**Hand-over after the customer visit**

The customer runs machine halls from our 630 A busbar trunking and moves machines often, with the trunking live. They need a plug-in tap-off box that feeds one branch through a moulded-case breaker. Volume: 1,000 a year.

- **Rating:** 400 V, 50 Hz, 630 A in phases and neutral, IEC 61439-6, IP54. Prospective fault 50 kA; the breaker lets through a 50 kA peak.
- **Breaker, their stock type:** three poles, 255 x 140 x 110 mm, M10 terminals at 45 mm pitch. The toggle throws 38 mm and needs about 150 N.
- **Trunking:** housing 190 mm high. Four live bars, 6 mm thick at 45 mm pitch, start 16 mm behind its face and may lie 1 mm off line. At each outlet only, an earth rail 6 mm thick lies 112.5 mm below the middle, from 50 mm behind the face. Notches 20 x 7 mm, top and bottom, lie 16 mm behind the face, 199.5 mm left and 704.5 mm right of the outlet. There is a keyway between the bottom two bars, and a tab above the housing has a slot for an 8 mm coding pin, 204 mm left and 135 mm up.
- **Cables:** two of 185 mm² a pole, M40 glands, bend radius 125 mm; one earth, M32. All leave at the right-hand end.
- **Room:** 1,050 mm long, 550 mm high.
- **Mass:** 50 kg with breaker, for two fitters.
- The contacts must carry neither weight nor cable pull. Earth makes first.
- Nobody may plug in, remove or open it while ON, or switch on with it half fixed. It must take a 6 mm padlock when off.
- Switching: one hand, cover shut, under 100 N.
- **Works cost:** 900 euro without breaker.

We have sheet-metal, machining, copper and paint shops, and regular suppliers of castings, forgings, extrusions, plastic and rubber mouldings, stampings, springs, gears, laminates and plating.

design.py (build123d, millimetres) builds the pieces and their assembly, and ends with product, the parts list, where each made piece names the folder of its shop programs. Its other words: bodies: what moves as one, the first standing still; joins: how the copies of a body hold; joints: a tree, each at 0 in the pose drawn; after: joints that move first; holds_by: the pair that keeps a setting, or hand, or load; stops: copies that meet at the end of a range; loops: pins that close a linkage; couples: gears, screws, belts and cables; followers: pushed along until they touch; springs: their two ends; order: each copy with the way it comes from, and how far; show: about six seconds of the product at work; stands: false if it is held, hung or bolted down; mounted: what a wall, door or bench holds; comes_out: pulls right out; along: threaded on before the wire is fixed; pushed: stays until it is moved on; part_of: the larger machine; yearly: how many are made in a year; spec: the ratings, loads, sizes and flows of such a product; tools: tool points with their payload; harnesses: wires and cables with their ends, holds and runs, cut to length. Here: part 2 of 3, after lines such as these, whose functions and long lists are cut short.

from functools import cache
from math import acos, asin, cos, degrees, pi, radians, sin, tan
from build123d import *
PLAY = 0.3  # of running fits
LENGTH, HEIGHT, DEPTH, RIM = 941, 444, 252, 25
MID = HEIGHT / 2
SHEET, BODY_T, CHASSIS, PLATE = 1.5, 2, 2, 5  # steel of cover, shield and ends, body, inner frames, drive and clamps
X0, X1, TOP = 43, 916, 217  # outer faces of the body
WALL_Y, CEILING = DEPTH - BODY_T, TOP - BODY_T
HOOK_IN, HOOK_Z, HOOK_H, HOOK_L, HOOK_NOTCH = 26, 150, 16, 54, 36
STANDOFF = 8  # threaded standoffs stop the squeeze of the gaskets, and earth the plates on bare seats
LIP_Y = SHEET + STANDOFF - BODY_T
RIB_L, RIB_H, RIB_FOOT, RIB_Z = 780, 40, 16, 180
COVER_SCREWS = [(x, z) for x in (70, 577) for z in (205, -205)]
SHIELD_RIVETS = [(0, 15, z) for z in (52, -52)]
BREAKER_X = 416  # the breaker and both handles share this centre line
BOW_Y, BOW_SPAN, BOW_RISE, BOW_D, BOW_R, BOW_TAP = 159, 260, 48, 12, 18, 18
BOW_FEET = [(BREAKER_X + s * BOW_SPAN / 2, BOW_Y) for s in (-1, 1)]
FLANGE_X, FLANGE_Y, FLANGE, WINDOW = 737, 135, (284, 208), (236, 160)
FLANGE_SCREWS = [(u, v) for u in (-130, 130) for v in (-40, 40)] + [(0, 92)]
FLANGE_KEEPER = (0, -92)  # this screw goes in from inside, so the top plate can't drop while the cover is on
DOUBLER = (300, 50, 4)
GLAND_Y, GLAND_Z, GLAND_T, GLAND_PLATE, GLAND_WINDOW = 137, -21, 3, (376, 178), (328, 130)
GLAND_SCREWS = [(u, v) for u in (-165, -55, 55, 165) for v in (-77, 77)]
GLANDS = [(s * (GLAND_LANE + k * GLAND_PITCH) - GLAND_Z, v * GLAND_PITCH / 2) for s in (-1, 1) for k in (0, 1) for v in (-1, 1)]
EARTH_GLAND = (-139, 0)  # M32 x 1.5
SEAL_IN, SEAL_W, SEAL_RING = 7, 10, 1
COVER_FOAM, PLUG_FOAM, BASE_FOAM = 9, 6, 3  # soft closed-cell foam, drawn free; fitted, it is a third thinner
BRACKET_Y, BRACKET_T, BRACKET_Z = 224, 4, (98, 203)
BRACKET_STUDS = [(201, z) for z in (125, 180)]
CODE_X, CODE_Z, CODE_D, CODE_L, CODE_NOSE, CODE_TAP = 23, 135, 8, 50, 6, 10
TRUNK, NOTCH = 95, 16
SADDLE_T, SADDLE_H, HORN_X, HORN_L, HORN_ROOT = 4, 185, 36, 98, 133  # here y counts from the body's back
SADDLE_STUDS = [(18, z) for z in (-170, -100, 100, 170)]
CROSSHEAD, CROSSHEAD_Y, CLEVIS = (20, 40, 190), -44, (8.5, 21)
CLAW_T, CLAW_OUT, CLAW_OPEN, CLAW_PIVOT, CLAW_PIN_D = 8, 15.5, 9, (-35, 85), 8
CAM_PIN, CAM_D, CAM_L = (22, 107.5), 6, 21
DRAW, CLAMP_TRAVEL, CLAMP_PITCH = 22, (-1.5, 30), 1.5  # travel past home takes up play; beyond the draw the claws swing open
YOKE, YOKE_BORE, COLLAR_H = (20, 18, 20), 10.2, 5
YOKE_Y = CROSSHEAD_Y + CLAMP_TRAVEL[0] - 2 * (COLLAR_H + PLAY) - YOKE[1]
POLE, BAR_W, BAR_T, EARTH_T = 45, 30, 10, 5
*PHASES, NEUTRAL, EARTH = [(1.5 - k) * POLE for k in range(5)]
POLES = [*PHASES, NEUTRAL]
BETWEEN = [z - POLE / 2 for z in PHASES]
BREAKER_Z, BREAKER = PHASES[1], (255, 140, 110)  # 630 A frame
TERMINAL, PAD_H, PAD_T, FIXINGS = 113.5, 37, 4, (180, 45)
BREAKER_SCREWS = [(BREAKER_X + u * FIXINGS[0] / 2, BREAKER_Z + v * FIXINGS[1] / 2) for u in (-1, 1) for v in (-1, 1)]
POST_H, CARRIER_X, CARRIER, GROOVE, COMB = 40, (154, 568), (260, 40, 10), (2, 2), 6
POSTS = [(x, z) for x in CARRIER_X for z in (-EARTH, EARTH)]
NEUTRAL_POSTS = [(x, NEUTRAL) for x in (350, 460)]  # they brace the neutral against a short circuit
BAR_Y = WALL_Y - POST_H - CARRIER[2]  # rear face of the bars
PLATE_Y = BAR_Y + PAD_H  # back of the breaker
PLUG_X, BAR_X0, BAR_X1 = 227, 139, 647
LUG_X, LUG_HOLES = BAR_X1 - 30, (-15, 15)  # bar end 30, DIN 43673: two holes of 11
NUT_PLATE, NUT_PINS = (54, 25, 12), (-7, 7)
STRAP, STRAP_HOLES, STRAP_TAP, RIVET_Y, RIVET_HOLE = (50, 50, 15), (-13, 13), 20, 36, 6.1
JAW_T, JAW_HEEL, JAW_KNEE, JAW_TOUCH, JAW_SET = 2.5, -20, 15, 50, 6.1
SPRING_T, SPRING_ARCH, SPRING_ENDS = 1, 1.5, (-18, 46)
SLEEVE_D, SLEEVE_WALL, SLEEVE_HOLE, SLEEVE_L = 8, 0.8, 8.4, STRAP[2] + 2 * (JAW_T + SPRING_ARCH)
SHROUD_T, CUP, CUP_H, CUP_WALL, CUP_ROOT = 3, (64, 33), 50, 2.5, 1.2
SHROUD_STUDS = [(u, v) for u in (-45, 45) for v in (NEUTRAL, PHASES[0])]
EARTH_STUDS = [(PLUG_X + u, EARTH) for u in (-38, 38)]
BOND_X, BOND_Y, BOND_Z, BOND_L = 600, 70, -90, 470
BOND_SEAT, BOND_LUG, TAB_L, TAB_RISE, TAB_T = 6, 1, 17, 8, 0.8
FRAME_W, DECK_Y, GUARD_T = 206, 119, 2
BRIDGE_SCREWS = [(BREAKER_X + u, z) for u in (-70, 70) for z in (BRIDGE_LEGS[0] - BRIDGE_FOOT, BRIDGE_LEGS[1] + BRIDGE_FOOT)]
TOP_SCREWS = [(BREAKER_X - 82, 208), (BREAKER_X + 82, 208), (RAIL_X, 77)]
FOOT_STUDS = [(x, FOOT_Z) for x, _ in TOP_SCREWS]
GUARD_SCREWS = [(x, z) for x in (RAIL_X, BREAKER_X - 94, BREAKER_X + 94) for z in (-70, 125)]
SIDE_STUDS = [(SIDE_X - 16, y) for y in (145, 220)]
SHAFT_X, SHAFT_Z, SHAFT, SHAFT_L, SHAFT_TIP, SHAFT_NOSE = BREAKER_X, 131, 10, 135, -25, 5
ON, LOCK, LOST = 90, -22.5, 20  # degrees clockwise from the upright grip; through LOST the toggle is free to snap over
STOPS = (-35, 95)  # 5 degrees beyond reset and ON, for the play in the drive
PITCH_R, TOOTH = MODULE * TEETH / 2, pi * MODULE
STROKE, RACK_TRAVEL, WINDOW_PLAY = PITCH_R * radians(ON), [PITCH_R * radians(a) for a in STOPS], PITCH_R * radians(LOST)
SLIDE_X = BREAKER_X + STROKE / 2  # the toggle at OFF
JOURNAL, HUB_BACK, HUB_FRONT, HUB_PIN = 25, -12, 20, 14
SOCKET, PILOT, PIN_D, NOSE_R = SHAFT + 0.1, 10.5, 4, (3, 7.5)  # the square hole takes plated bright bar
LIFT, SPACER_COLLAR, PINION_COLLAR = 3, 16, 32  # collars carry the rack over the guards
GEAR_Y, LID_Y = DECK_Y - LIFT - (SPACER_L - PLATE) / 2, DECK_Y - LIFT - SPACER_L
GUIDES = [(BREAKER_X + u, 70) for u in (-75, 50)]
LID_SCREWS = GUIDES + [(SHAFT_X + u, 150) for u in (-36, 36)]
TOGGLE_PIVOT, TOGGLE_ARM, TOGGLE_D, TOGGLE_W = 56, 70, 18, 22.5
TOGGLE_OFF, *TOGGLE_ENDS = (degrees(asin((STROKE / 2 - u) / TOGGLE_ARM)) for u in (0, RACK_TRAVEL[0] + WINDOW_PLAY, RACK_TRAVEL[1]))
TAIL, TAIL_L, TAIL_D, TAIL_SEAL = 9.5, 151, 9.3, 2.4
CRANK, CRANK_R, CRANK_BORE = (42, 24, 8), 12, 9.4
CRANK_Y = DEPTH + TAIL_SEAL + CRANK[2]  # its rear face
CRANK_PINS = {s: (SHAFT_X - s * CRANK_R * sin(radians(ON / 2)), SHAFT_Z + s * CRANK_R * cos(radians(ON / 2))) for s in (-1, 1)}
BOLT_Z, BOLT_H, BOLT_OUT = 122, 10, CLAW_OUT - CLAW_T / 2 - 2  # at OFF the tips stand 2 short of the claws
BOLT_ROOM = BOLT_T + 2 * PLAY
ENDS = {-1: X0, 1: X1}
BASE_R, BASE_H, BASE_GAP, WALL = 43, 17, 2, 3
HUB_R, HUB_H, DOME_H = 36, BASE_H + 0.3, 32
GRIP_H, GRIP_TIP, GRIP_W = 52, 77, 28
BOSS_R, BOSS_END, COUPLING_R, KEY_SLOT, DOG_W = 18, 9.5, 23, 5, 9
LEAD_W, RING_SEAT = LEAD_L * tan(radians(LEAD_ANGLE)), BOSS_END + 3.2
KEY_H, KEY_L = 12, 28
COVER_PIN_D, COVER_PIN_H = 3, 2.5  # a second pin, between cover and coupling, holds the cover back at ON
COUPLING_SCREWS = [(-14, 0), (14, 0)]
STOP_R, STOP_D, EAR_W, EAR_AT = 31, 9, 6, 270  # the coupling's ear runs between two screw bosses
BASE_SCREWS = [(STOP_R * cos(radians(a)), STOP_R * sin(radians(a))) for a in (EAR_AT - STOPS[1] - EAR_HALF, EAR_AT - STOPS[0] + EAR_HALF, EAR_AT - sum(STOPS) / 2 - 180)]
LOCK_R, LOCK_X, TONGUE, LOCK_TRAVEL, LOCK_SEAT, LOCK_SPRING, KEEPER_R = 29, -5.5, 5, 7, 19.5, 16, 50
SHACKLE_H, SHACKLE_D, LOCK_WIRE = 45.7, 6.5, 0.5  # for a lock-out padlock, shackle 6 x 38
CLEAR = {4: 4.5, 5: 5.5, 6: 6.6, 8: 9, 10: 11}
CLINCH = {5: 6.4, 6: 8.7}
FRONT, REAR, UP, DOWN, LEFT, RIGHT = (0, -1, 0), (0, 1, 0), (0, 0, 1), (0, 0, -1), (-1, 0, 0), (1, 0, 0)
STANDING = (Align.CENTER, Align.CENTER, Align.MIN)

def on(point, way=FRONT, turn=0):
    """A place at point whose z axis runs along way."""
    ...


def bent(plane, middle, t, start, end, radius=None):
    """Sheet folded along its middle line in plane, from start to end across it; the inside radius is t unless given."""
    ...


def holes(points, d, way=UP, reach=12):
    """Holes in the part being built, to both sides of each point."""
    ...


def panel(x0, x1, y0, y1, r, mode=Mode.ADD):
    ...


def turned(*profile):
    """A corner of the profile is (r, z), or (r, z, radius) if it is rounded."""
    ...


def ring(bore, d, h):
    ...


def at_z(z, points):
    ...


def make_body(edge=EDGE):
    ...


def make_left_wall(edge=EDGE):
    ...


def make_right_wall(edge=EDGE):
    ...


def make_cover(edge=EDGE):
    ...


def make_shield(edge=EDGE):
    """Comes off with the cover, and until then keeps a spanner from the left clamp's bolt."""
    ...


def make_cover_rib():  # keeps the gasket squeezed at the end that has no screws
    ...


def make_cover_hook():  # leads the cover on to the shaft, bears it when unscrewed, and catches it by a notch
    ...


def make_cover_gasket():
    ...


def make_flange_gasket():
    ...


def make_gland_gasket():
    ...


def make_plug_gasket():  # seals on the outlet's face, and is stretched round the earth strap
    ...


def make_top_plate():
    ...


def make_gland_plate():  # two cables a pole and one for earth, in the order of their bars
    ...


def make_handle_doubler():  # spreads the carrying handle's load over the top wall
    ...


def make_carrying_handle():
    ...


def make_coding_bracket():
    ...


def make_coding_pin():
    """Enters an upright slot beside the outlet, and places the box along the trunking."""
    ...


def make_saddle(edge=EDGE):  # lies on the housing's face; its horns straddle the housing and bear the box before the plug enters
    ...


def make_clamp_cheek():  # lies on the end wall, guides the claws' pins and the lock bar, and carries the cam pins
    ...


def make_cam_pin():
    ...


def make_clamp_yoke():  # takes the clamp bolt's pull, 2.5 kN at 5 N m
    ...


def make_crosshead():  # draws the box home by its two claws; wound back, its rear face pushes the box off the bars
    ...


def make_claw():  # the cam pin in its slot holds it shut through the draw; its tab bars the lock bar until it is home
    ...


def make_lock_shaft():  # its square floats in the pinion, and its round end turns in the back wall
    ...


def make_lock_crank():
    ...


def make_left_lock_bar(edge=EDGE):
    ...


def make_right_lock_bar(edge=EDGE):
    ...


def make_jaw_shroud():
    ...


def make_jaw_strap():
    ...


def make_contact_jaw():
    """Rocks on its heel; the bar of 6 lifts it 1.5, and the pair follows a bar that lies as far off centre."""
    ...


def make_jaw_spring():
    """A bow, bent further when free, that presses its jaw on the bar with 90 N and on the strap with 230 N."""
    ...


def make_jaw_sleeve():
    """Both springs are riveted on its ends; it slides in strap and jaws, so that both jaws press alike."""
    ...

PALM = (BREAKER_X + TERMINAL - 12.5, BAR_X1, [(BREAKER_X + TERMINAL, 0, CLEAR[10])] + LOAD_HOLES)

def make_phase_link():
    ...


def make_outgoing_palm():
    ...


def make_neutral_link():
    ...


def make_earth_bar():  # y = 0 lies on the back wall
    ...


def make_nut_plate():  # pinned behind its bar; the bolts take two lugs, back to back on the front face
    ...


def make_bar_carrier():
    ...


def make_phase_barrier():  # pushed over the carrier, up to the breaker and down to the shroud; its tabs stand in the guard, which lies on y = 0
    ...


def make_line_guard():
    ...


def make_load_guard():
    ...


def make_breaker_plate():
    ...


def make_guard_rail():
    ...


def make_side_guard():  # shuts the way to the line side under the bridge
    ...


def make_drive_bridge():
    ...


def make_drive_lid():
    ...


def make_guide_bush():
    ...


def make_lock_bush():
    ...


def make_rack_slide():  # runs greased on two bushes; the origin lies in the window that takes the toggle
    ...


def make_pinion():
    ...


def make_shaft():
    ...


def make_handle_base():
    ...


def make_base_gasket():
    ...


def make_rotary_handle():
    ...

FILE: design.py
def make_coupling():  # keeps the handle in its base and takes the square shaft
    with BuildPart() as coupling:
        with BuildSketch():
            Circle(COUPLING_R)
            panel(-EAR_W / 2, EAR_W / 2, -STOP_R - 3, 0, 1)
            Rectangle(SHAFT + 0.3, SHAFT + 0.3, mode=Mode.SUBTRACT)
            Rectangle(KEY_SLOT, 2 * BOSS_R, mode=Mode.SUBTRACT)
            with GridLocations(0, 2 * (BOSS_R + PLAY) - KEY_SLOT, 1, 2):
                Rectangle(DOG_W, KEY_SLOT, mode=Mode.SUBTRACT)
        extrude(amount=PLATE)
        holes(COUPLING_SCREWS, 4)
    return coupling.part


def make_padlock_slide():  # a shackle rides up its gable and pushes the tongue into the base; y is the height
    side, peak, heel, seat = GRIP_W / 2 - WALL - 1, GRIP_H - WALL, LOCK_SEAT + LOCK_TRAVEL, LOCK_SEAT + LOCK_SPRING
    left, right = LOCK_X - TONGUE / 2, LOCK_X + TONGUE / 2
    with BuildPart() as slide:
        with BuildSketch() as outline:
            Polygon((-side, heel), (left, heel), (left, HUB_H), (right, HUB_H), (right, seat), (-right, seat), (-right, heel),
                    (side, heel), (side, peak - 7), (1, peak), (-1, peak), (-side, peak - 7), align=None)
            chamfer(outline.vertices().group_by(Axis.Y)[0], 1.2)
        extrude(amount=PLATE / 2, both=True)
    return slide.part


def make_padlock_spring():
    return ring(PLATE - 2 * LOCK_WIRE, PLATE, LOCK_SPRING)


def make_keeper_plate():
    with BuildPart() as keeper:
        with BuildSketch():
            panel(-10.5, 10.5, LOCK_R - 5, KEEPER_R + 6, 1)
            with Locations((LOCK_X, LOCK_R)):  # guides the slide's tongue
                Rectangle(TONGUE + PLAY, PLATE + 2 * PLAY, mode=Mode.SUBTRACT)
        extrude(amount=SHEET)
        holes([(0, KEEPER_R)], 4)
    return keeper.part


# Bought parts, outsides only

def make_breaker_case():
    with BuildPart() as case:
        Box(*BREAKER, align=STANDING)
        with Locations((0, 0, PAD_H - PAD_T)), GridLocations(BREAKER[0], POLE, 2, 3):
            Box(56, 31.5, BREAKER[2], align=STANDING, mode=Mode.SUBTRACT)
        holes([(s * TERMINAL, k * POLE, PAD_H - PAD_T) for s in (-1, 1) for k in (-1, 0, 1)], 11, reach=14)
        with BuildSketch(Plane.XY.offset(PAD_H - PAD_T)), GridLocations(2 * TERMINAL, POLE, 2, 3):  # a steel nut is caged under each pad
            RegularPolygon(8.1, 6, major_radius=False)
        extrude(amount=-8.5, mode=Mode.SUBTRACT)
        with GridLocations(*FIXINGS, 2, 2):
            Cylinder(2.7, BREAKER[2], align=STANDING, mode=Mode.SUBTRACT)
        with BuildSketch(Plane.XZ), Locations((0, TOGGLE_PIVOT)):  # room in which the toggle rocks
            Circle(TOGGLE_D / 2 + 0.05)
            Polygon((-7, 0), (7, 0), (29, 60), (-29, 60), align=None)
        extrude(amount=TOGGLE_W / 2 + 0.1, both=True, mode=Mode.SUBTRACT)
    return case.part


def make_breaker_terminal():
    with BuildPart() as pad:
        Box(28, 29.7, PAD_T, align=STANDING)
        holes([(0, 0)], CLEAR[10])
    return pad.part


def make_breaker_toggle():
    with BuildPart() as toggle:
        with BuildSketch(Plane.XZ):
            Rectangle(10, TOGGLE_ARM, align=(Align.CENTER, Align.MIN))
            with Locations((0, 0), (0, TOGGLE_ARM)):
                Circle(TOGGLE_D / 2)
        extrude(amount=TOGGLE_W / 2, both=True)
    return toggle.part


def make_insulator():
    with BuildPart() as post:
        Cylinder(16, POST_H, align=STANDING)
        with BuildSketch(Plane.XY.offset(12)):
            RegularPolygon(20, 8)
        extrude(amount=16)
        holes([(0, 0, 0), (0, 0, POST_H)], 8, reach=14)
    return post.part


@cache
def make_screw(d, length, head, h, key=None, dome=0.75):
    """A round head with a hexagon socket for key, or else a cross recess."""
    with BuildPart() as screw:
        add(turned((0, -length), (d / 2, -length), (d / 2, 0), (head / 2, 0), (head / 2, h), (0, h)))
        fillet(screw.edges().filter_by(GeomType.CIRCLE).sort_by(Axis.Z)[-1], dome * h)
        with BuildSketch(Plane.XY.offset(h)):
            if key:
                RegularPolygon(key / 2, 6, major_radius=False)
            else:
                Rectangle(d, d / 5)
                Rectangle(d / 5, d)
        extrude(amount=-0.6 * h, mode=Mode.SUBTRACT)
    return screw.part


@cache
def make_bolt(d, length, flats, h):
    with BuildPart() as bolt:
        with BuildSketch():
            RegularPolygon(flats / 2, 6, major_radius=False)
        extrude(amount=h)
        with Locations((0, 0, -length)):
            Cylinder(d / 2, length, align=STANDING)
    return bolt.part


@cache
def make_nut(d, flats, h, flange):
    with BuildPart() as nut:
        with BuildSketch():
            RegularPolygon(flats / 2, 6, major_radius=False)
        extrude(amount=h)
        Cylinder(flange / 2, 1.2, align=STANDING)
        holes([(0, 0)], d)
    return nut.part


def make_clinch_nut(d, body, h):
    return turned((d / 2, -0.9), (CLINCH[d] / 2, -0.9), (CLINCH[d] / 2, 0), (body / 2, 0), (body / 2, h), (d / 2, h))


def make_rivet(d, grip):
    with BuildPart() as rivet:
        r, h = 0.875 * d, 0.6 * d
        add(turned((0, h), (0, -grip - h), (r, -grip - h), (r, -grip), (d / 2, -grip), (d / 2, 0), (r, 0), (r, h)))
        rims = rivet.edges().filter_by(GeomType.CIRCLE).sort_by(Axis.Z)
        fillet([rims[0], rims[-1]], 0.95 * h)
    return rivet.part


def make_blanking_plug(d):
    r = d / 2
    return turned((0, 1), (r - 3, 1), (r - 3, -10), (r, -10), (r, 0), (r + 4, 0), (r + 4, 3), (r + 2, 4), (0, 4))


def make_earth_tab():  # flat tab 6.3 x 0.8, IEC 61210
    with BuildPart() as tab:
        add(ring(6.4, 12, TAB_T))
        add(bent(Plane.XZ, [(4, TAB_T / 2), (TAB_L - TAB_RISE, TAB_T / 2), (TAB_L, TAB_T / 2 + TAB_RISE)], TAB_T, -6.3 / 2, 6.3 / 2))
    return tab.part


def make_weld_stud():
    return turned((0, 0), (3.75, 0), (3.75, 1), (3, 1), (3, 20), (0, 20))


def spot(x, y, z):
    return [x, y, z + MID]


def at(x, y, z, way=FRONT, turn=0):
    return on(tuple(spot(x, y, z)), way, turn)


def each(y, points, way=FRONT):
    return [at(x, y, z, way) for x, z in points]


FLIP = Rot(X=180)
HANDLE = at(SHAFT_X, 0, SHAFT_Z)
TOP_PLATE = at(FLANGE_X, FLANGE_Y, CEILING - STANDOFF, UP)
END_PLATE = at(X1 - STANDOFF - GLAND_T, GLAND_Y, GLAND_Z, RIGHT)
SADDLES = [at(X0, DEPTH, 0, UP), at(X1, DEPTH, 0, UP) * Rot(Y=180)]
STRAPS = [(BAR_Y, z) for z in POLES] + [(WALL_Y, EARTH)]
BAR_FACES = [(BAR_Y - BAR_T, z) for z in POLES] + [(BAR_Y - EARTH_T, EARTH)]
RIVET_GRIP = SLEEVE_L + 2 * SPRING_T

if __name__ == "__main__":
    clamp_halves = [p * Rot(Y=a) for p in [saddle * Pos(X=-CLAW_OUT) for saddle in SADDLES] for a in (0, 180)]
    clamp_bolts = [saddle * on((-CLAW_OUT, YOKE_Y, 0)) for saddle in SADDLES]
    crank = at(SHAFT_X, CRANK_Y, SHAFT_Z, FRONT, ON / 2 - 90)
    crank_pins = each(CRANK_Y + BOLT_ROOM + LIFT, CRANK_PINS.values())
    jaws = [at(PLUG_X, y + RIVET_Y, z, UP) * Rot(Y=a) * Pos(Z=STRAP[2] / 2) for y, z in STRAPS for a in (0, 180)]
    terminals = [(BREAKER_X + s * TERMINAL, z) for s in (-1, 1) for z in PHASES]
    shroud_studs = [(PLUG_X + u, z) for u, z in SHROUD_STUDS]
    bar_bolts = [(x, z) for x in CARRIER_X for z in POLES]
    saddle_studs = [saddle * on((u, SADDLE_T, z)) for saddle in SADDLES for u, z in SADDLE_STUDS]
    bracket_studs = [at(X0 - BRACKET_T, y, z, RIGHT) for y, z in BRACKET_STUDS]
    top_standoffs = [TOP_PLATE * Pos(u, v) for u, v in FLANGE_SCREWS] + [TOP_PLATE * Pos(*FLANGE_KEEPER, STANDOFF + BODY_T) * FLIP]
    end_standoffs = [END_PLATE * Pos(u, v, STANDOFF + GLAND_T) * FLIP for u, v in GLAND_SCREWS]
    bonds = [at(BOND_X, BOND_Y, -CEILING, UP), at(BOND_X, SHEET + 1, BOND_Z, REAR)]
    side_studs = [at(x, y, -CEILING, UP) for x, y in SIDE_STUDS]
    wall_seats = [p * Pos(Z=STANDOFF + BODY_T) for p in top_standoffs] + [p * Pos(Z=STANDOFF + GLAND_T) for p in end_standoffs] + [at(x, y, TOP, UP) for x, y in TOP_SCREWS]
    m6_seats = ([p * Pos(Z=SADDLE_T + BODY_T + SHEET) for p in saddle_studs] + [p * Pos(Z=BRACKET_T + SHEET) for p in bracket_studs]
                + each(WALL_Y - SHROUD_T, shroud_studs) + each(WALL_Y - CHASSIS, FOOT_STUDS) + each(WALL_Y - EARTH_T, EARTH_STUDS)
                + [p * Pos(Z=BOND_SEAT) * FLIP for p in bonds] + [p * Pos(Z=BOND_SEAT + t) for p, t in zip(bonds, (BOND_LUG, TAB_T))] + [p * Pos(Z=CHASSIS) for p in side_studs])
    m8_seats = (each(BAR_Y - BAR_T, [(PLUG_X + u, z) for z in POLES for u in STRAP_HOLES]) + each(WALL_Y - EARTH_T, [(PLUG_X + u, EARTH) for u in STRAP_HOLES])
                + each(BAR_Y, POSTS[:3]) + each(BAR_Y - EARTH_T, POSTS[3:]))
    m10_seats = each(BAR_Y - BAR_T, terminals) + [at(LUG_X + u, y, z) for y, z in BAR_FACES for u in LUG_HOLES]

    saddle, claw, strap, jaw, jaw_spring = make_saddle(), make_claw(), make_jaw_strap(), make_contact_jaw(), make_jaw_spring()
    barrier, rivet, spring_pin = make_phase_barrier(), make_rivet(6, RIVET_GRIP), ring(2.4, PIN_D, 24)
    wall_screw, frame_screw, m6_nut = make_screw(6, 10, 12, 4.6), make_screw(5, 8, 9.5, 3.7), make_nut(6, 10, 6, 14.2)

    assembly = Compound(children=[
        at(0, 0, 0, UP) * make_body(),  # Body-1
        at(X0, 0, 0, UP) * make_left_wall(),  # Left wall-1
        at(X1, 0, 0, UP) * make_right_wall(),  # Right wall-1
        at(0, 0, 0, UP) * make_cover(),  # Cover-1
        at(0, 0, 0, UP) * make_shield(),  # Shield-1
        *[at((X0 + X1) / 2, SHEET, 0, UP) * Rot(Y=a) * Pos(Z=RIB_Z) * make_cover_rib() for a in (0, 180)],  # Cover rib
        *[at(x - s * HOOK_IN, SHEET, HOOK_Z, UP) * Rot(Y=90 + 90 * s) * make_cover_hook() for s, x in ENDS.items()],  # Cover hook
        at(0, LIP_Y + BODY_T - 0.1, 0) * make_cover_gasket(),  # Cover gasket-1
        TOP_PLATE * make_top_plate(),  # Top plate-1
        END_PLATE * make_gland_plate(),  # Gland plate-1
        TOP_PLATE * Pos(Z=(BODY_T + STANDOFF) / 2) * make_flange_gasket(),  # Flange gasket-1
        END_PLATE * Pos(Z=GLAND_T + (STANDOFF - SHEET) / 2) * make_gland_gasket(),  # Gland gasket-1
        at(PLUG_X, DEPTH + PLUG_FOAM, 0) * make_plug_gasket(),  # Plug gasket-1
        at(BREAKER_X, BOW_Y, CEILING, DOWN) * make_handle_doubler(),  # Handle doubler-1
        at(BREAKER_X, BOW_Y, TOP + SEAL_RING, UP) * make_carrying_handle(),  # Carrying handle-1
        at(0, 0, 0, UP) * make_coding_bracket(),  # Coding bracket-1
        at(CODE_X, BRACKET_Y + BRACKET_T, CODE_Z, REAR) * make_coding_pin(),  # Coding pin-1
        *[p * saddle for p in SADDLES],  # Saddle
        *[p * make_clamp_cheek() for p in SADDLES],  # Clamp cheek
        *[p * Pos(-PLATE, YOKE_Y) * make_clamp_yoke() for p in SADDLES],  # Clamp yoke
        *[p * on((0, CAM_PIN[0], s * CAM_PIN[1]), LEFT) * make_cam_pin() for p in SADDLES for s in (1, -1)],  # Cam pin
        *[p * Pos(-CLAW_OUT, CROSSHEAD_Y) * make_crosshead() for p in SADDLES],  # Crosshead
        *[p * Pos(0, *CLAW_PIVOT) * claw for p in clamp_halves],  # Claw
        at(SHAFT_X, CRANK_Y - TAIL_L, SHAFT_Z) * make_lock_shaft(),  # Lock shaft-1
        crank * make_lock_crank(),  # Lock crank-1
        crank_pins[0] * Pos(Z=LIFT + PLAY) * Rot(Z=180) * make_left_lock_bar(),  # Left lock bar-1
        crank_pins[1] * Pos(Z=LIFT + PLAY) * make_right_lock_bar(),  # Right lock bar-1
        at(PLUG_X, WALL_Y, 0, REAR) * make_jaw_shroud(),  # Jaw shroud-1
        *[at(PLUG_X, y, z, UP) * strap for y, z in STRAPS],  # Jaw strap
        *[p * jaw for p in jaws],  # Contact jaw
        *[p * Pos(Z=JAW_T) * jaw_spring for p in jaws],  # Jaw spring
        *[p * Pos(u, 0, JAW_T + SPRING_ARCH - SLEEVE_L) * make_jaw_sleeve() for p in jaws[::2] for u in STRAP_HOLES],  # Jaw sleeve
        *[at(BAR_X0, BAR_Y, z) * make_phase_link() for z in PHASES],  # Phase link
        *[at(PALM[0], BAR_Y, z) * make_outgoing_palm() for z in PHASES],  # Outgoing palm
        at(BAR_X0, BAR_Y, NEUTRAL) * make_neutral_link(),  # Neutral link-1
        at(0, WALL_Y, EARTH, UP) * make_earth_bar(),  # Earth bar-1
        *[at(LUG_X, BAR_Y, z, REAR) * make_nut_plate() for z in (*POLES, EARTH)],  # Nut plate
        *[at(x, WALL_Y - POST_H, 0, FRONT, 90) * make_bar_carrier() for x in CARRIER_X],  # Bar carrier
        *[at(x, DECK_Y, z, UP) * barrier for x in CARRIER_X for z in BETWEEN],  # Phase barrier
        at(0, DECK_Y, 0) * make_line_guard(),  # Line guard-1
        at(0, DECK_Y, 0) * make_load_guard(),  # Load guard-1
        at(0, 0, 0, UP) * make_breaker_plate(),  # Breaker plate-1
        at(0, 0, 0, UP) * make_guard_rail(),  # Guard rail-1
        at(0, 0, 0, UP) * make_side_guard(),  # Side guard-1
        at(0, 0, 0, UP) * make_drive_bridge(),  # Drive bridge-1
        at(SHAFT_X, LID_Y, SHAFT_Z) * make_drive_lid(),  # Drive lid-1
        *[p * make_guide_bush() for p in each(DECK_Y, LID_SCREWS)],  # Guide bush
        *[p * make_lock_bush() for p in crank_pins],  # Lock bush
        at(SLIDE_X, GEAR_Y, BREAKER_Z) * make_rack_slide(),  # Rack slide-1
        at(SHAFT_X, GEAR_Y, SHAFT_Z) * make_pinion(),  # Pinion-1
        at(SHAFT_X, SHAFT_TIP, SHAFT_Z) * make_shaft(),  # Shaft-1
        HANDLE * make_handle_base(),  # Handle base-1
        HANDLE * make_base_gasket(),  # Base gasket-1
        HANDLE * make_rotary_handle(),  # Rotary handle-1
        HANDLE * Pos(Z=BOSS_END - PLATE) * make_coupling(),  # Coupling-1
        HANDLE * Pos(Y=LOCK_R) * Rot(X=90) * make_padlock_slide(),  # Padlock slide-1
        HANDLE * Pos(0, LOCK_R, LOCK_SEAT) * make_padlock_spring(),  # Padlock spring-1
        HANDLE * Pos(Z=LOCK_SEAT - SHEET) * make_keeper_plate(),  # Keeper plate-1
        at(BREAKER_X, PLATE_Y, BREAKER_Z) * make_breaker_case(),  # Breaker case-1
        *[p * make_breaker_terminal() for p in each(BAR_Y + PAD_T, terminals)],  # Breaker terminal
        *[p * make_nut(10, 16, 8.4, 15) for p in each(BAR_Y + PAD_T, terminals, REAR)],  # Terminal nut
        at(BREAKER_X, PLATE_Y - TOGGLE_PIVOT, BREAKER_Z) * Rot(Y=TOGGLE_OFF) * make_breaker_toggle(),  # Breaker toggle-1
        *[p * Rot(Z=22.5) * make_insulator() for p in each(WALL_Y, POSTS + NEUTRAL_POSTS)],  # Insulator
        *[p * ring(8.4, 18, CARRIER[2]) for p in each(WALL_Y - POST_H, NEUTRAL_POSTS)],  # Post spacer
        *[END_PLATE * Pos(u, v, GLAND_T) * make_blanking_plug(40) for u, v in GLANDS],  # Blanking plug
        *[END_PLATE * Pos(u, v) * FLIP * make_nut(40, 46, 5, 45) for u, v in GLANDS],  # Plug locknut
        END_PLATE * Pos(*EARTH_GLAND, GLAND_T) * make_blanking_plug(32),  # Blanking plug M32-1
        END_PLATE * Pos(*EARTH_GLAND) * FLIP * make_nut(32, 36, 5, 35),  # Plug locknut M32-1
        HANDLE * Pos(Z=RING_SEAT - 1.2) * Torus(BOSS_R + 1, 1),  # O-ring-1
        at(SHAFT_X, DEPTH + TAIL_SEAL / 2, SHAFT_Z) * Torus(6, 1.5),  # Shaft O-ring-1
        at(SHAFT_X, -KEY_H, SHAFT_Z - KEY_L / 2, UP) * ring(2.4, PIN_D, KEY_L),  # Key pin-1
        at(SHAFT_X, -COVER_PIN_H, SHAFT_Z - KEY_L / 2, UP) * ring(1.8, COVER_PIN_D, KEY_L),  # Cover pin-1
        *[p * spring_pin for p in (at(SHAFT_X, GEAR_Y - HUB_PIN, SHAFT_Z - 12, UP), crank * on((0, 12, CRANK[2] / 2)))],  # Spring pin
        *[at(LUG_X, y + 0.5, z + v, REAR) * spring_pin for y, z in BAR_FACES for v in NUT_PINS],  # Spring pin
        *[p * on((-1.5, CLAW_PIVOT[0], s * CLAW_PIVOT[1]), LEFT) * ring(5, CLAW_PIN_D, 24) for p in SADDLES for s in (1, -1)],  # Claw pin
        *[p * Pos(u, 0, JAW_T + SPRING_ARCH + SPRING_T) * rivet for p in jaws[::2] for u in STRAP_HOLES],  # Jaw rivet
        *[at(*p, LEFT) * make_rivet(4, 2 * SHEET) for p in SHIELD_RIVETS],  # Shield rivet
        *[p * Cylinder(3, 16, align=STANDING) for p in saddle_studs + bracket_studs + each(DEPTH, shroud_studs + FOOT_STUDS + EARTH_STUDS) + [q * Pos(Z=-BODY_T) for q in bonds[:1] + side_studs]],  # Stud M6
        *[p * Cylinder(4, 12, align=STANDING) for p in each(DEPTH, POSTS + NEUTRAL_POSTS)],  # Stud M8
        bonds[1] * Pos(Z=-1) * make_weld_stud(),  # Earth stud-1
        bonds[1] * Pos(Z=BOND_SEAT) * make_earth_tab(),  # Earth tab-1
        *[p * ring(6, CLINCH[6], STANDOFF) for p in top_standoffs + end_standoffs + each(LIP_Y + BODY_T, COVER_SCREWS)],  # Standoff
        *[p * make_clinch_nut(5, 8.7, 2) for p in each(PLATE_Y + CHASSIS, BREAKER_SCREWS + BRIDGE_SCREWS, REAR) + each(DECK_Y + CHASSIS, GUARD_SCREWS + LID_SCREWS, REAR)],  # Clinch nut M5
        *[at(x, y, CEILING - CHASSIS, DOWN) * make_clinch_nut(6, 11, 4) for x, y in TOP_SCREWS],  # Clinch nut M6
        *[p * ring(6.4, 16, 1.5) for p in each(0, COVER_SCREWS)],  # Sealing washer
        *[p * make_screw(6, 12, 12, 4.6) for p in each(-1.5, COVER_SCREWS)],  # Cover screw
        *[p * ring(6.7, 11, SEAL_RING) for p in wall_seats + [at(x, y, TOP, UP) for x, y in BOW_FEET]],  # Bonded seal
        *[p * Pos(Z=SEAL_RING) * wall_screw for p in wall_seats],  # Wall screw
        *[at(x, y, CEILING - DOUBLER[2], DOWN) * make_bolt(6, 20, 10, 4) for x, y in BOW_FEET],  # Bolt M6
        *[p * make_bolt(10, 70, 16, 6.4) for p in clamp_bolts],  # Clamp bolt
        *[p * Pos(Z=-YOKE[1] - PLAY - k * COLLAR_H) * make_nut(10, 16, COLLAR_H, 15) for p in clamp_bolts for k in (1, 2)],  # Collar nut
        *[p * m6_nut for p in m6_seats],  # Nut M6
        *[p * ring(8.4, 18, 2) for p in m8_seats],  # Conical washer M8
        *[p * Pos(Z=2) * make_bolt(8, 25, 13, 5.3) for p in m8_seats[:-1]],  # Bolt M8
        *[p * make_bolt(8, 30, 13, 5.3) for p in each(BAR_Y - BAR_T, bar_bolts + NEUTRAL_POSTS) + [m8_seats[-1] * Pos(Z=2)]],  # Carrier bolt
        *[p * make_nut(8, 13, 8, 17.9) for p in each(WALL_Y - POST_H, bar_bolts, REAR)],  # Nut M8
        *[p * ring(10.5, 23, 2.5) for p in m10_seats],  # Conical washer M10
        *[p * Pos(Z=2.5) * make_screw(10, 25, 16, 10, 8, 0.1) for p in m10_seats[:6]],  # Terminal screw
        *[p * Pos(Z=2.5) * make_bolt(10, 40, 16, 6.4) for p in m10_seats[6:]],  # Lug bolt
        *[p * make_screw(5, 120, 8.5, 5, 4, 0.1) for p in each(PLATE_Y - BREAKER[2], BREAKER_SCREWS)],  # Breaker screw
        *[p * frame_screw for p in each(PLATE_Y - CHASSIS, BRIDGE_SCREWS) + each(DECK_Y - GUARD_T, GUARD_SCREWS)],  # Frame screw
        *[p * make_screw(5, 16, 9.5, 3.7) for p in each(LID_Y - CHASSIS, LID_SCREWS)],  # Lid screw
        *[p * FLIP * make_screw(5, 20, 9.5, 3.7) for p in crank_pins],  # Lock screw
        at(CODE_X, BRACKET_Y, CODE_Z) * make_screw(4, 10, 7.6, 2.2, 2.5),  # Coding screw-1
        *[HANDLE * Pos(u, v, -SHEET) * FLIP * make_screw(4.2, 13, 8, 3.4) for u, v in BASE_SCREWS],  # Base screw
        *[HANDLE * Pos(p) * FLIP * make_screw(3.5, 16, 6.6, 2.9) for p in at_z(BOSS_END - PLATE, COUPLING_SCREWS) + [(0, KEEPER_R, LOCK_SEAT - SHEET)]],  # Handle screw
    ])


def copies(name, first, last=None):
    return [f"{name}-{k}" for k in range(first, (last or first) + 1)]


def pair(name, k):
    return copies(name, 2 * k - 1, 2 * k)


def one(*names):
    return [f"{name}-1" for name in names]


def made(material, finish, *names):
    return {name: {"folder": name.lower().replace(" ", "_"), "material": material, "finish": finish} for name in names}


def thread(d, pitch, start, end, male=False):
    return {"male": male, "d": d, "pitch": pitch, "from": [0, 0, start], "to": [0, 0, end]}


def put(names, way=FRONT, travel=320):
    return {"put": names, "from": way, "travel": travel}


def fit(names, *moves):
    """Brought in through the open front; the moves lead from its place outward."""
    return {"put": names, "path": [*moves, (0, -320, 0)]}


def group(name, first, *steps):
    return {"group": name, "steps": [{"put": first}, *steps]}


def sealed(first, last, way):
    return [put(copies(name, first, last), way, 20) for name in ("Bonded seal", "Wall screw")]


def sealed_inside(first, last, *moves):
    return [fit(copies(name, first, last), *moves) for name in ("Bonded seal", "Wall screw")]


def jaw_set(k):
    """A strap with its jaws, and the springs riveted on their sleeves."""
    leaves = [put(copies(name, 2 * k - n), way, 20) for name in ("Contact jaw", "Jaw spring") for n, way in ((1, UP), (0, DOWN))]
    return group(f"jaws {k}", copies("Jaw strap", k), put(pair("Jaw sleeve", k), UP, 40), *leaves, put(pair("Jaw rivet", k), UP, 40))


def bar_end(k):
    """The steps that pin a nut plate behind its bar."""
    return [put(copies("Nut plate", k), REAR, 70), put(pair("Spring pin", k + 1))]


def pole(k, link, *more):
    return [group(f"pole {k}", [link], *more, jaw_set(k), put([f"@jaws {k}"], REAR, 40), put(pair("Conical washer M8", k)), put(pair("Bolt M8", k))), put([f"@pole {k}"])]


def clamp(k, out):
    """The welded frame takes the crosshead with its claws from the side, and goes on the body from behind."""
    claws = group(f"claws {k}", copies("Crosshead", k), put(pair("Claw", k), REAR, 60), put(pair("Claw pin", k), out, 40))
    return [group(f"clamp {k}", copies("Clamp cheek", k), put(copies("Clamp yoke", k) + pair("Cam pin", k), out, 30), put(copies("Saddle", k), REAR, 60),
                  put(PRESSED_IN[f"Saddle-{k}"], REAR, 120), claws, put([f"@claws {k}"], out, 40), *[put([nut], out, 40) for nut in pair("Collar nut", k)], put(copies("Clamp bolt", k))),
            put([f"@clamp {k}"], REAR, 120), fit(copies("Nut M6", 4 * k - 3, 4 * k), (0, -20, 0), (-30 * out[0], 0, 0))]


GALVANISED, PAINT, DARK_ZINC = "galvanised steel DX51D", "#c8c9cb paint", "#66686a steel"  # light grey RAL 7035
MCCB = "moulded-case circuit breaker with toggle, 3-pole 690 V 630 A 50 kA"
LOAD_BARS = copies("Outgoing palm", 1, 3) + one("Neutral link", "Earth bar")
CLAMPS = [(k, x + s * CLAW_OUT) for k, (s, x) in enumerate(ENDS.items(), 1)]
CLAWS = [(2 * k - n, k, x, (-1) ** (k + n)) for k, x in CLAMPS for n in (1, 0)]  # number, clamp, place, and 1 if it is the upper one
LOCK_BARS = {-1: "left lock bar", 1: "right lock bar"}
PRESSED_IN = {"Body-1": copies("Stud M6", 11, 22) + copies("Stud M8", 1, 6) + ["Standoff-6"] + copies("Standoff", 15, 18),
              "Saddle-1": copies("Stud M6", 1, 4), "Saddle-2": copies("Stud M6", 5, 8), "Coding bracket-1": copies("Stud M6", 9, 10),
              "Top plate-1": copies("Standoff", 1, 5), "Right wall-1": copies("Standoff", 7, 14),
              **{f"Crosshead-{k}": pair("Claw pin", k) for k in (1, 2)},
              **{host: pair("Spring pin", k + 1) for k, bar in enumerate(LOAD_BARS, 1) for host in (bar, f"Nut plate-{k}")},
              "Breaker plate-1": copies("Clinch nut M5", 1, 8) + copies("Clinch nut M6", 1, 2),
              "Guard rail-1": copies("Clinch nut M5", 9, 10) + copies("Clinch nut M6", 3),
              "Drive bridge-1": copies("Clinch nut M5", 11, 18), "Shaft-1": one("Spring pin", "Key pin", "Cover pin"), "Pinion-1": one("Spring pin"),
              "Lock shaft-1": ["Spring pin-2"], "Lock crank-1": ["Spring pin-2"]}
AXLE = spot(SHAFT_X, GEAR_Y, SHAFT_Z)
UNSCREWED = {f"cover screw {k}": 3600 for k in range(1, 5)}

product = {
    "name": "Busbar tap-off box 630 A",
    "yearly": 1000,
    "part_of": "busbar trunking run",
    "stands": False,
    "mounted": copies("Saddle", 1, 2),  # their horns rest on the housing and bear the weight; the claws hold them against its face
    "pieces": {
        **made(GALVANISED, PAINT, "Body", "Left wall", "Right wall", "Cover", "Cover rib", "Cover hook", "Shield"),
        **made(GALVANISED, "zinc steel", "Breaker plate", "Guard rail", "Side guard", "Drive bridge", "Drive lid", "Keeper plate"),
        **made("aluminium 5052-H32", PAINT, "Top plate", "Gland plate"),
        **made("foam", "#b4b4b6 rubber", "Cover gasket", "Flange gasket", "Gland gasket", "Plug gasket"),
        **made("foam", "black rubber", "Base gasket"),
        **made("mild steel S235", DARK_ZINC, "Coding bracket", "Saddle"),
        **made("structural steel S355", DARK_ZINC, "Clamp cheek", "Clamp yoke", "Cam pin", "Crosshead", "Claw", "Nut plate", "Left lock bar", "Right lock bar"),
        **made("mild steel S235", "zinc steel", "Rack slide", "Coupling", "Padlock slide", "Lock crank", "Handle doubler"),
        **made("free-cutting steel 11SMnPb30", DARK_ZINC, "Coding pin"),
        **made("free-cutting steel 11SMnPb30", "zinc steel", "Pinion", "Shaft", "Lock shaft"),
        **made("brass C360", "brass", "Guide bush", "Lock bush"),
        **made("stainless steel 304", "stainless steel", "Carrying handle", "Padlock spring", "Jaw sleeve"),
        **made("stainless spring steel 301", "stainless steel", "Jaw spring"),
        **made("copper CuCr1Zr", "silver", "Contact jaw"),
        **made("copper ETP", "silver", "Jaw strap"),
        **made("copper ETP", "tin", "Phase link", "Outgoing palm", "Neutral link", "Earth bar"),
        **made("GPO-3 laminate", "#a8322a plastic", "Bar carrier"),
        **made("PC V0", "clear", "Phase barrier", "Line guard", "Load guard"),
        **made("PA6-GF30 V0", "#2e2f33 plastic", "Jaw shroud", "Handle base", "Rotary handle"),
        "Breaker case": {"bought": MCCB, "material": "BMC", "finish": "dark grey plastic", "grams": 5200},
        "Breaker terminal": {"bought": MCCB, "material": "silver-plated copper", "finish": "silver", "grams": 27},
        "Terminal nut": {"bought": MCCB, "material": "steel, class 8", "finish": "zinc steel", "grams": 10, "threads": [thread(10, 1.5, 0, 8.4)]},
        "Breaker toggle": {"bought": MCCB, "material": "BMC", "finish": "black plastic", "grams": 40},
        "Insulator": {"bought": "busbar insulator 40 high M8", "material": "BMC with brass inserts", "finish": "red plastic", "grams": 79,
                      "threads": [thread(8, 1.25, POST_H, POST_H - 14), thread(8, 1.25, 0, 14)]},
        "Post spacer": {"bought": "round spacer M8 x 10, plain, outside 18, brass", "material": "brass", "finish": "nickel-plated", "grams": 17},
        **{name: {"bought": f"blanking plug M{d} x 1.5 with sealing lip, IP65", "material": "PA6", "finish": "light grey plastic", "grams": grams, "threads": [thread(d, 1.5, 0, -10, True)]}
           for name, d, grams in (("Blanking plug", 40, 12), ("Blanking plug M32", 32, 8))},
        **{name: {"bought": f"gland locknut M{d} x 1.5", "material": "brass", "finish": "nickel-plated", "grams": grams, "threads": [thread(d, 1.5, 0, 5)]}
           for name, d, grams in (("Plug locknut", 40, 19), ("Plug locknut M32", 32, 12))},
        **{name: {"bought": f"coiled spring pin ISO 8750 {size}", "material": "spring steel", "finish": "blackened steel", "grams": grams}
           for name, size, grams in (("Spring pin", "4 x 24", 1.4), ("Key pin", "4 x 28", 1.7), ("Cover pin", "3 x 28", 1), ("Claw pin", "8 x 24", 5.7))},
        "Earth tab": {"bought": "flat tab 6.3 x 0.8 with eye M6, angled 45 degrees, tinned brass", "material": "brass", "finish": "tin", "grams": 1.2},
        "Jaw rivet": {"bought": f"RIVET 6x{RIVET_GRIP:g}", "material": "copper", "finish": "copper"},
        "Earth stud": {"bought": "weld stud M6 x 20, ISO 13918 PT, steel 4.8, copper plated", "material": "mild steel S235", "finish": "copper plated steel", "grams": 3.7,
                       "threads": [thread(6, 1, 1, 20, True)]},
        "Sealing washer": {"bought": "bonded sealing washer M6, 16 x 1.5, zinc steel and EPDM", "material": "mild steel", "finish": "zinc steel", "grams": 1.5},
        "Bonded seal": {"bought": "bonded seal M6, 6.7 x 11 x 1", "material": "mild steel", "finish": DARK_ZINC, "grams": 0.34},
        **{f"Conical washer M{d}": {"bought": f"conical spring washer DIN 6796 M{d}, zinc flake", "material": "spring steel", "finish": "zinc steel", "grams": grams}
           for d, grams in ((8, 3), (10, 6.5))},
        **{f"Nut M{d}": {"bought": f"serrated flange nut M{d}, class 8, zinc plated, DIN 6923", "material": "steel, class 8", "finish": "zinc steel", "grams": grams,
                         "threads": [thread(d, pitch, 0, d)]} for d, pitch, grams in ((6, 1, 3.8), (8, 1.25, 7.9))},
        **{name: {"bought": f"ISO7045 M6x{length}", "finish": DARK_ZINC} for name, length in (("Cover screw", 12), ("Wall screw", 10))},
        "Coding screw": {"bought": "ISO7380 M4x10", "finish": "blackened steel"},
        **{name: {"bought": size} for name, size in {
            "Stud M6": "STUD M6x16", "Stud M8": "STUD M8x12", "Standoff": f"STANDOFF M6x{STANDOFF}", "Clinch nut M5": "CLINCH M5", "Clinch nut M6": "CLINCH M6",
            "O-ring": "ORING 36x2", "Shaft O-ring": "ORING 9x3", "Collar nut": "ISO4035 M10", "Shield rivet": "RIVET 4x3", "Bolt M6": "ISO4017 M6x20",
            "Clamp bolt": "ISO4017 M10x70", "Bolt M8": "ISO4017 M8x25", "Carrier bolt": "ISO4017 M8x30",
            "Terminal screw": "ISO4762 M10x25", "Lug bolt": "ISO4017 M10x40", "Breaker screw": "ISO4762 M5x120", "Frame screw": "ISO7045 M5x8",
            "Lid screw": "ISO7045 M5x16", "Lock screw": "ISO7045 M5x20", "Base screw": "TAPPING 4.2x13", "Handle screw": "TAPPING 3.5x16"}.items()},
    },

    "bodies": {
        "box": one("Body"),
        "cover": one("Cover", "Shield", "Cover gasket", "Handle base", "Base gasket", "O-ring") + copies("Shield rivet", 1, 2) + copies("Base screw", 1, 3)
        + copies("Cover rib", 1, 2) + copies("Cover hook", 1, 2) + ["Earth stud-1", "Earth tab-1", "Nut M6-21", "Nut M6-23"],
        "handle": one("Rotary handle", "Coupling", "Keeper plate", "Padlock spring") + copies("Handle screw", 1, 3),
        "padlock slide": one("Padlock slide"),
        "shaft": one("Shaft", "Pinion", "Key pin", "Cover pin", "Lock shaft", "Lock crank") + copies("Spring pin", 1, 2) + copies("Lock bush", 1, 2) + copies("Lock screw", 1, 2),
        **{name: one(name.capitalize()) for name in LOCK_BARS.values()},
        "rack": one("Rack slide"),
        "toggle": one("Breaker toggle"),
        **{f"cover screw {k}": [f"Cover screw-{k}", f"Sealing washer-{k}"] for k in range(1, 5)},
        **{f"claw {k}": copies("Claw", k) for k in range(1, 5)},
        **{f"crosshead {k}": copies("Crosshead", k) + pair("Claw pin", k) for k in (1, 2)},
        **{f"clamp bolt {k}": copies("Clamp bolt", k) + pair("Collar nut", k) for k in (1, 2)},  # the two nuts are locked on each other
    },
    "joins": [
        *[[wall, "Body-1", "weld"] for wall in one("Left wall", "Right wall")],  # spot welds; corner beads, and the sealer in seams and stud holes, aren't drawn
        *[[part, "Cover-1", "weld"] for part in copies("Cover rib", 1, 2) + copies("Cover hook", 1, 2)],  # spot welds
        *[[part, f"Clamp cheek-{k}", "weld"] for k in (1, 2) for part in (f"Saddle-{k}", f"Clamp yoke-{k}", *pair("Cam pin", k))],
        ["Earth stud-1", "Cover-1", "weld"],  # stud weld, on a spot ground bare of zinc
        *[[part, host, "press"] for host, parts in PRESSED_IN.items() for part in parts],  # studs, nuts and standoffs clinch into the sheet; their heads and knurls aren't drawn
        ["Cover gasket-1", "Cover-1", "glue"], ["Plug gasket-1", "Body-1", "glue"], ["Base gasket-1", "Cover-1", "glue"],  # self-adhesive foam
        ["Flange gasket-1", "Top plate-1", "glue"], ["Gland gasket-1", "Gland plate-1", "glue"],
    ],
    "joints": [
        *[{"name": f"cover screw {k}", "type": "screw", "on": "box", "moves": f"cover screw {k}", "at": spot(x, 0, z), "axis": FRONT, "pitch": 1, "range": [0, 3600], "comes_out": True}
          for k, (x, z) in enumerate(COVER_SCREWS, 1)],
        # The key pin frees the cover only with the grip upright at OFF, and its bond is unplugged to take it right away
        {"name": "cover", "type": "slide", "on": "box", "moves": "cover", "at": AXLE, "axis": FRONT, "range": [0, 260], "comes_out": True, "after": UNSCREWED},
        {"name": "handle", "type": "hinge", "on": "cover", "moves": "handle", "at": spot(SHAFT_X, -BASE_H, SHAFT_Z), "axis": REAR, "range": STOPS},
        # The slide finds its pocket only at LOCK, where the breaker is off and the cover is keyed shut
        {"name": "padlock", "type": "slide", "on": "handle", "moves": "padlock slide", "at": spot(SHAFT_X, -LOCK_SEAT, SHAFT_Z + LOCK_R), "axis": REAR, "range": [0, LOCK_TRAVEL],
         "after": {"handle": LOCK}},
        {"name": "shaft", "type": "hinge", "on": "box", "moves": "shaft", "at": AXLE, "axis": REAR, "range": STOPS},
        {"name": "rack", "type": "slide", "on": "box", "moves": "rack", "at": spot(GUIDES[0][0], GEAR_Y, GUIDES[0][1]), "axis": LEFT, "range": RACK_TRAVEL},
        {"name": "toggle", "type": "hinge", "on": "box", "moves": "toggle", "at": spot(BREAKER_X, PLATE_Y - TOGGLE_PIVOT, BREAKER_Z), "axis": DOWN,
         "range": [TOGGLE_OFF - a for a in TOGGLE_ENDS], "holds_by": one("Breaker toggle", "Breaker case")},  # its own over-centre spring
        *[{"name": name, "type": "hinge", "on": "shaft", "moves": name, "at": spot(CRANK_PINS[s][0], CRANK_Y + BOLT_ROOM / 2, CRANK_PINS[s][1]), "axis": FRONT} for s, name in LOCK_BARS.items()],
        # The lock bars let the clamps open only at OFF, and the breaker close only with both clamps home
        *[joint for k, x in CLAMPS for joint in (
            {"name": f"clamp bolt {k}", "type": "hinge", "on": "box", "moves": f"clamp bolt {k}", "at": spot(x, DEPTH + YOKE_Y, 0), "axis": FRONT,
             "range": [360 * v / CLAMP_PITCH for v in CLAMP_TRAVEL], "holds_by": [f"Clamp bolt-{k}", f"Crosshead-{k}"]},  # the thread locks itself
            {"name": f"crosshead {k}", "type": "slide", "on": "box", "moves": f"crosshead {k}", "at": spot(x, DEPTH + CROSSHEAD_Y, 0), "axis": REAR, "range": CLAMP_TRAVEL})],
        *[{"name": f"claw {n}", "type": "hinge", "on": f"crosshead {k}", "moves": f"claw {n}", "at": spot(x, DEPTH + CLAW_PIVOT[0], s * CLAW_PIVOT[1]), "axis": [s, 0, 0], "range": [0, CLAW_OPEN]}
          for n, k, x, s in CLAWS],
    ],
    "couples": [
        {"follows": "rack", "drive": "shaft", "ratio": radians(PITCH_R), "between": one("Rack slide", "Pinion")},
        *[{"follows": f"crosshead {k}", "drive": f"clamp bolt {k}", "ratio": CLAMP_PITCH / 360, "between": [f"Crosshead-{k}", f"Clamp bolt-{k}"]} for k in (1, 2)],
    ],
    "followers": [
        {"joint": "toggle", "between": one("Breaker toggle", "Rack slide"), "pushed": True},  # the breaker's spring snaps it through the window's play
        *[{"joint": f"claw {n}", "between": [f"Claw-{n}", f"Cam pin-{n}"], "pushed": True} for n in range(1, 5)],
    ],
    "loops": [
        {"type": "slot", "between": ["handle", "shaft"], "at": spot(SHAFT_X, PLATE / 2 - BOSS_END, SHAFT_Z + SHAFT / 2), "axis": UP, "along": FRONT},  # the shaft's square carries the torque, and parts with the cover
        *[{"type": "slot", "between": ["box", name], "at": spot(ENDS[s] + s * PLATE / 2, CRANK_Y + BOLT_ROOM / 2, BOLT_Z), "axis": FRONT, "along": RIGHT} for s, name in LOCK_BARS.items()],
    ],
    "stops": [
        *[{"joint": "handle", "at": angle, "between": one("Coupling", "Handle base")} for angle in STOPS],
        *[{"joint": f"crosshead {k}", "at": end, "between": [f"Claw pin-{2 * k}", f"Clamp cheek-{k}"]} for k in (1, 2) for end in CLAMP_TRAVEL],
        {"joint": "padlock", "at": 0, "between": one("Padlock slide", "Rotary handle")},
        {"joint": "padlock", "at": LOCK_TRAVEL, "between": one("Padlock slide", "Keeper plate")},
    ],
    "springs": [
        {"copy": "Padlock spring-1", "from": ["handle", spot(SHAFT_X, -LOCK_SEAT, SHAFT_Z + LOCK_R)], "to": ["padlock slide", spot(SHAFT_X, -LOCK_SEAT - LOCK_SPRING, SHAFT_Z + LOCK_R)]},
    ],
    "harnesses": [{
        "name": "Cover bond", "after": "Nut M6-20",
        "ends": {"body": {"on": "Stud M6-20", "by": "ring M6", "at": spot(BOND_X, BOND_Y, BOND_SEAT - CEILING), "out": RIGHT, "row": UP},
                 "cover": {"on": "Earth tab-1", "by": "spade 6.3", "at": spot(BOND_X + TAB_L, SHEET + 1 + BOND_SEAT + TAB_T / 2 + TAB_RISE, BOND_Z), "out": [1, 1, 0]}},
        "runs": [["body", BOND_L, spot(BOND_X + 160, BOND_Y, -195), spot(BOND_X + 160, BOND_Y, BOND_Z), "cover"]],
        "wires": [["PE", "body.1", "cover.1", "6 mm2 green-yellow flex"]],
    }],
    "spec": {
        "volts": 400, "amps": 630, "hz": 50, "ka": 50, "watts_lost": 170, "ip": "IP54", "grams": 52300, "size": [LENGTH, GRIP_H + DEPTH + HORN_L, 494],
        "mates": [*[[bar, "bar end 30", spot(LUG_X, y, z), FRONT] for bar, (y, z) in zip(LOAD_BARS, BAR_FACES)], ["Gland plate-1", "gland hole M40"], ["Gland plate-1", "gland hole M32"]],
        "swap": {"pull": FRONT, "grip": "Carrying handle-1", "release": "clamp bolt 1", "live": True, "tools": True},  # both clamp bolts free it
        "work": [{"drive": "handle", "by": "hand", "out": "rack", "travel": round(STROKE), "newtons": 150}],
        "loads": [{"on": "Carrying handle-1", "newtons": 800, "way": UP}, {"joint": "handle", "newton_metres": 13},
                  {"on": "Claw-1", "newtons": 1250, "way": REAR, "at": spot(X0 - CLAW_OUT, DEPTH + SADDLE_T + NOTCH, TRUNK - 3)}, {"in": "Body-1", "bar": 0}],
    },
    "order": [
        # Shell
        {"put": one("Body")}, put(one("Left wall"), LEFT, 50), put(one("Right wall"), RIGHT, 50), put(copies("Stud M6", 20, 22), DOWN, 30),
        put(copies("Stud M6", 11, 19) + copies("Stud M8", 1, 6), REAR, 30), put(["Standoff-6"], UP, 20), put(copies("Standoff", 7, 14), RIGHT, 20),
        fit(["Standoff-15", "Standoff-17"], (0, 15, 0), (15, 0, -30)), fit(["Standoff-16", "Standoff-18"], (0, 15, 0), (15, 0, 30)),
        # Clamps and coding bracket
        *clamp(1, LEFT), *clamp(2, RIGHT),
        group("coding", one("Coding bracket"), put(copies("Stud M6", 9, 10), LEFT, 60), put(one("Coding pin"), REAR, 20), put(one("Coding screw"))),
        put(["@coding"], LEFT, 60), fit(copies("Nut M6", 9, 10), (40, 0, 0)),
        # Top plate and gland plate
        group("top plate", one("Top plate"), put(copies("Standoff", 1, 5), DOWN, 20), put(one("Flange gasket"), UP, 20)),
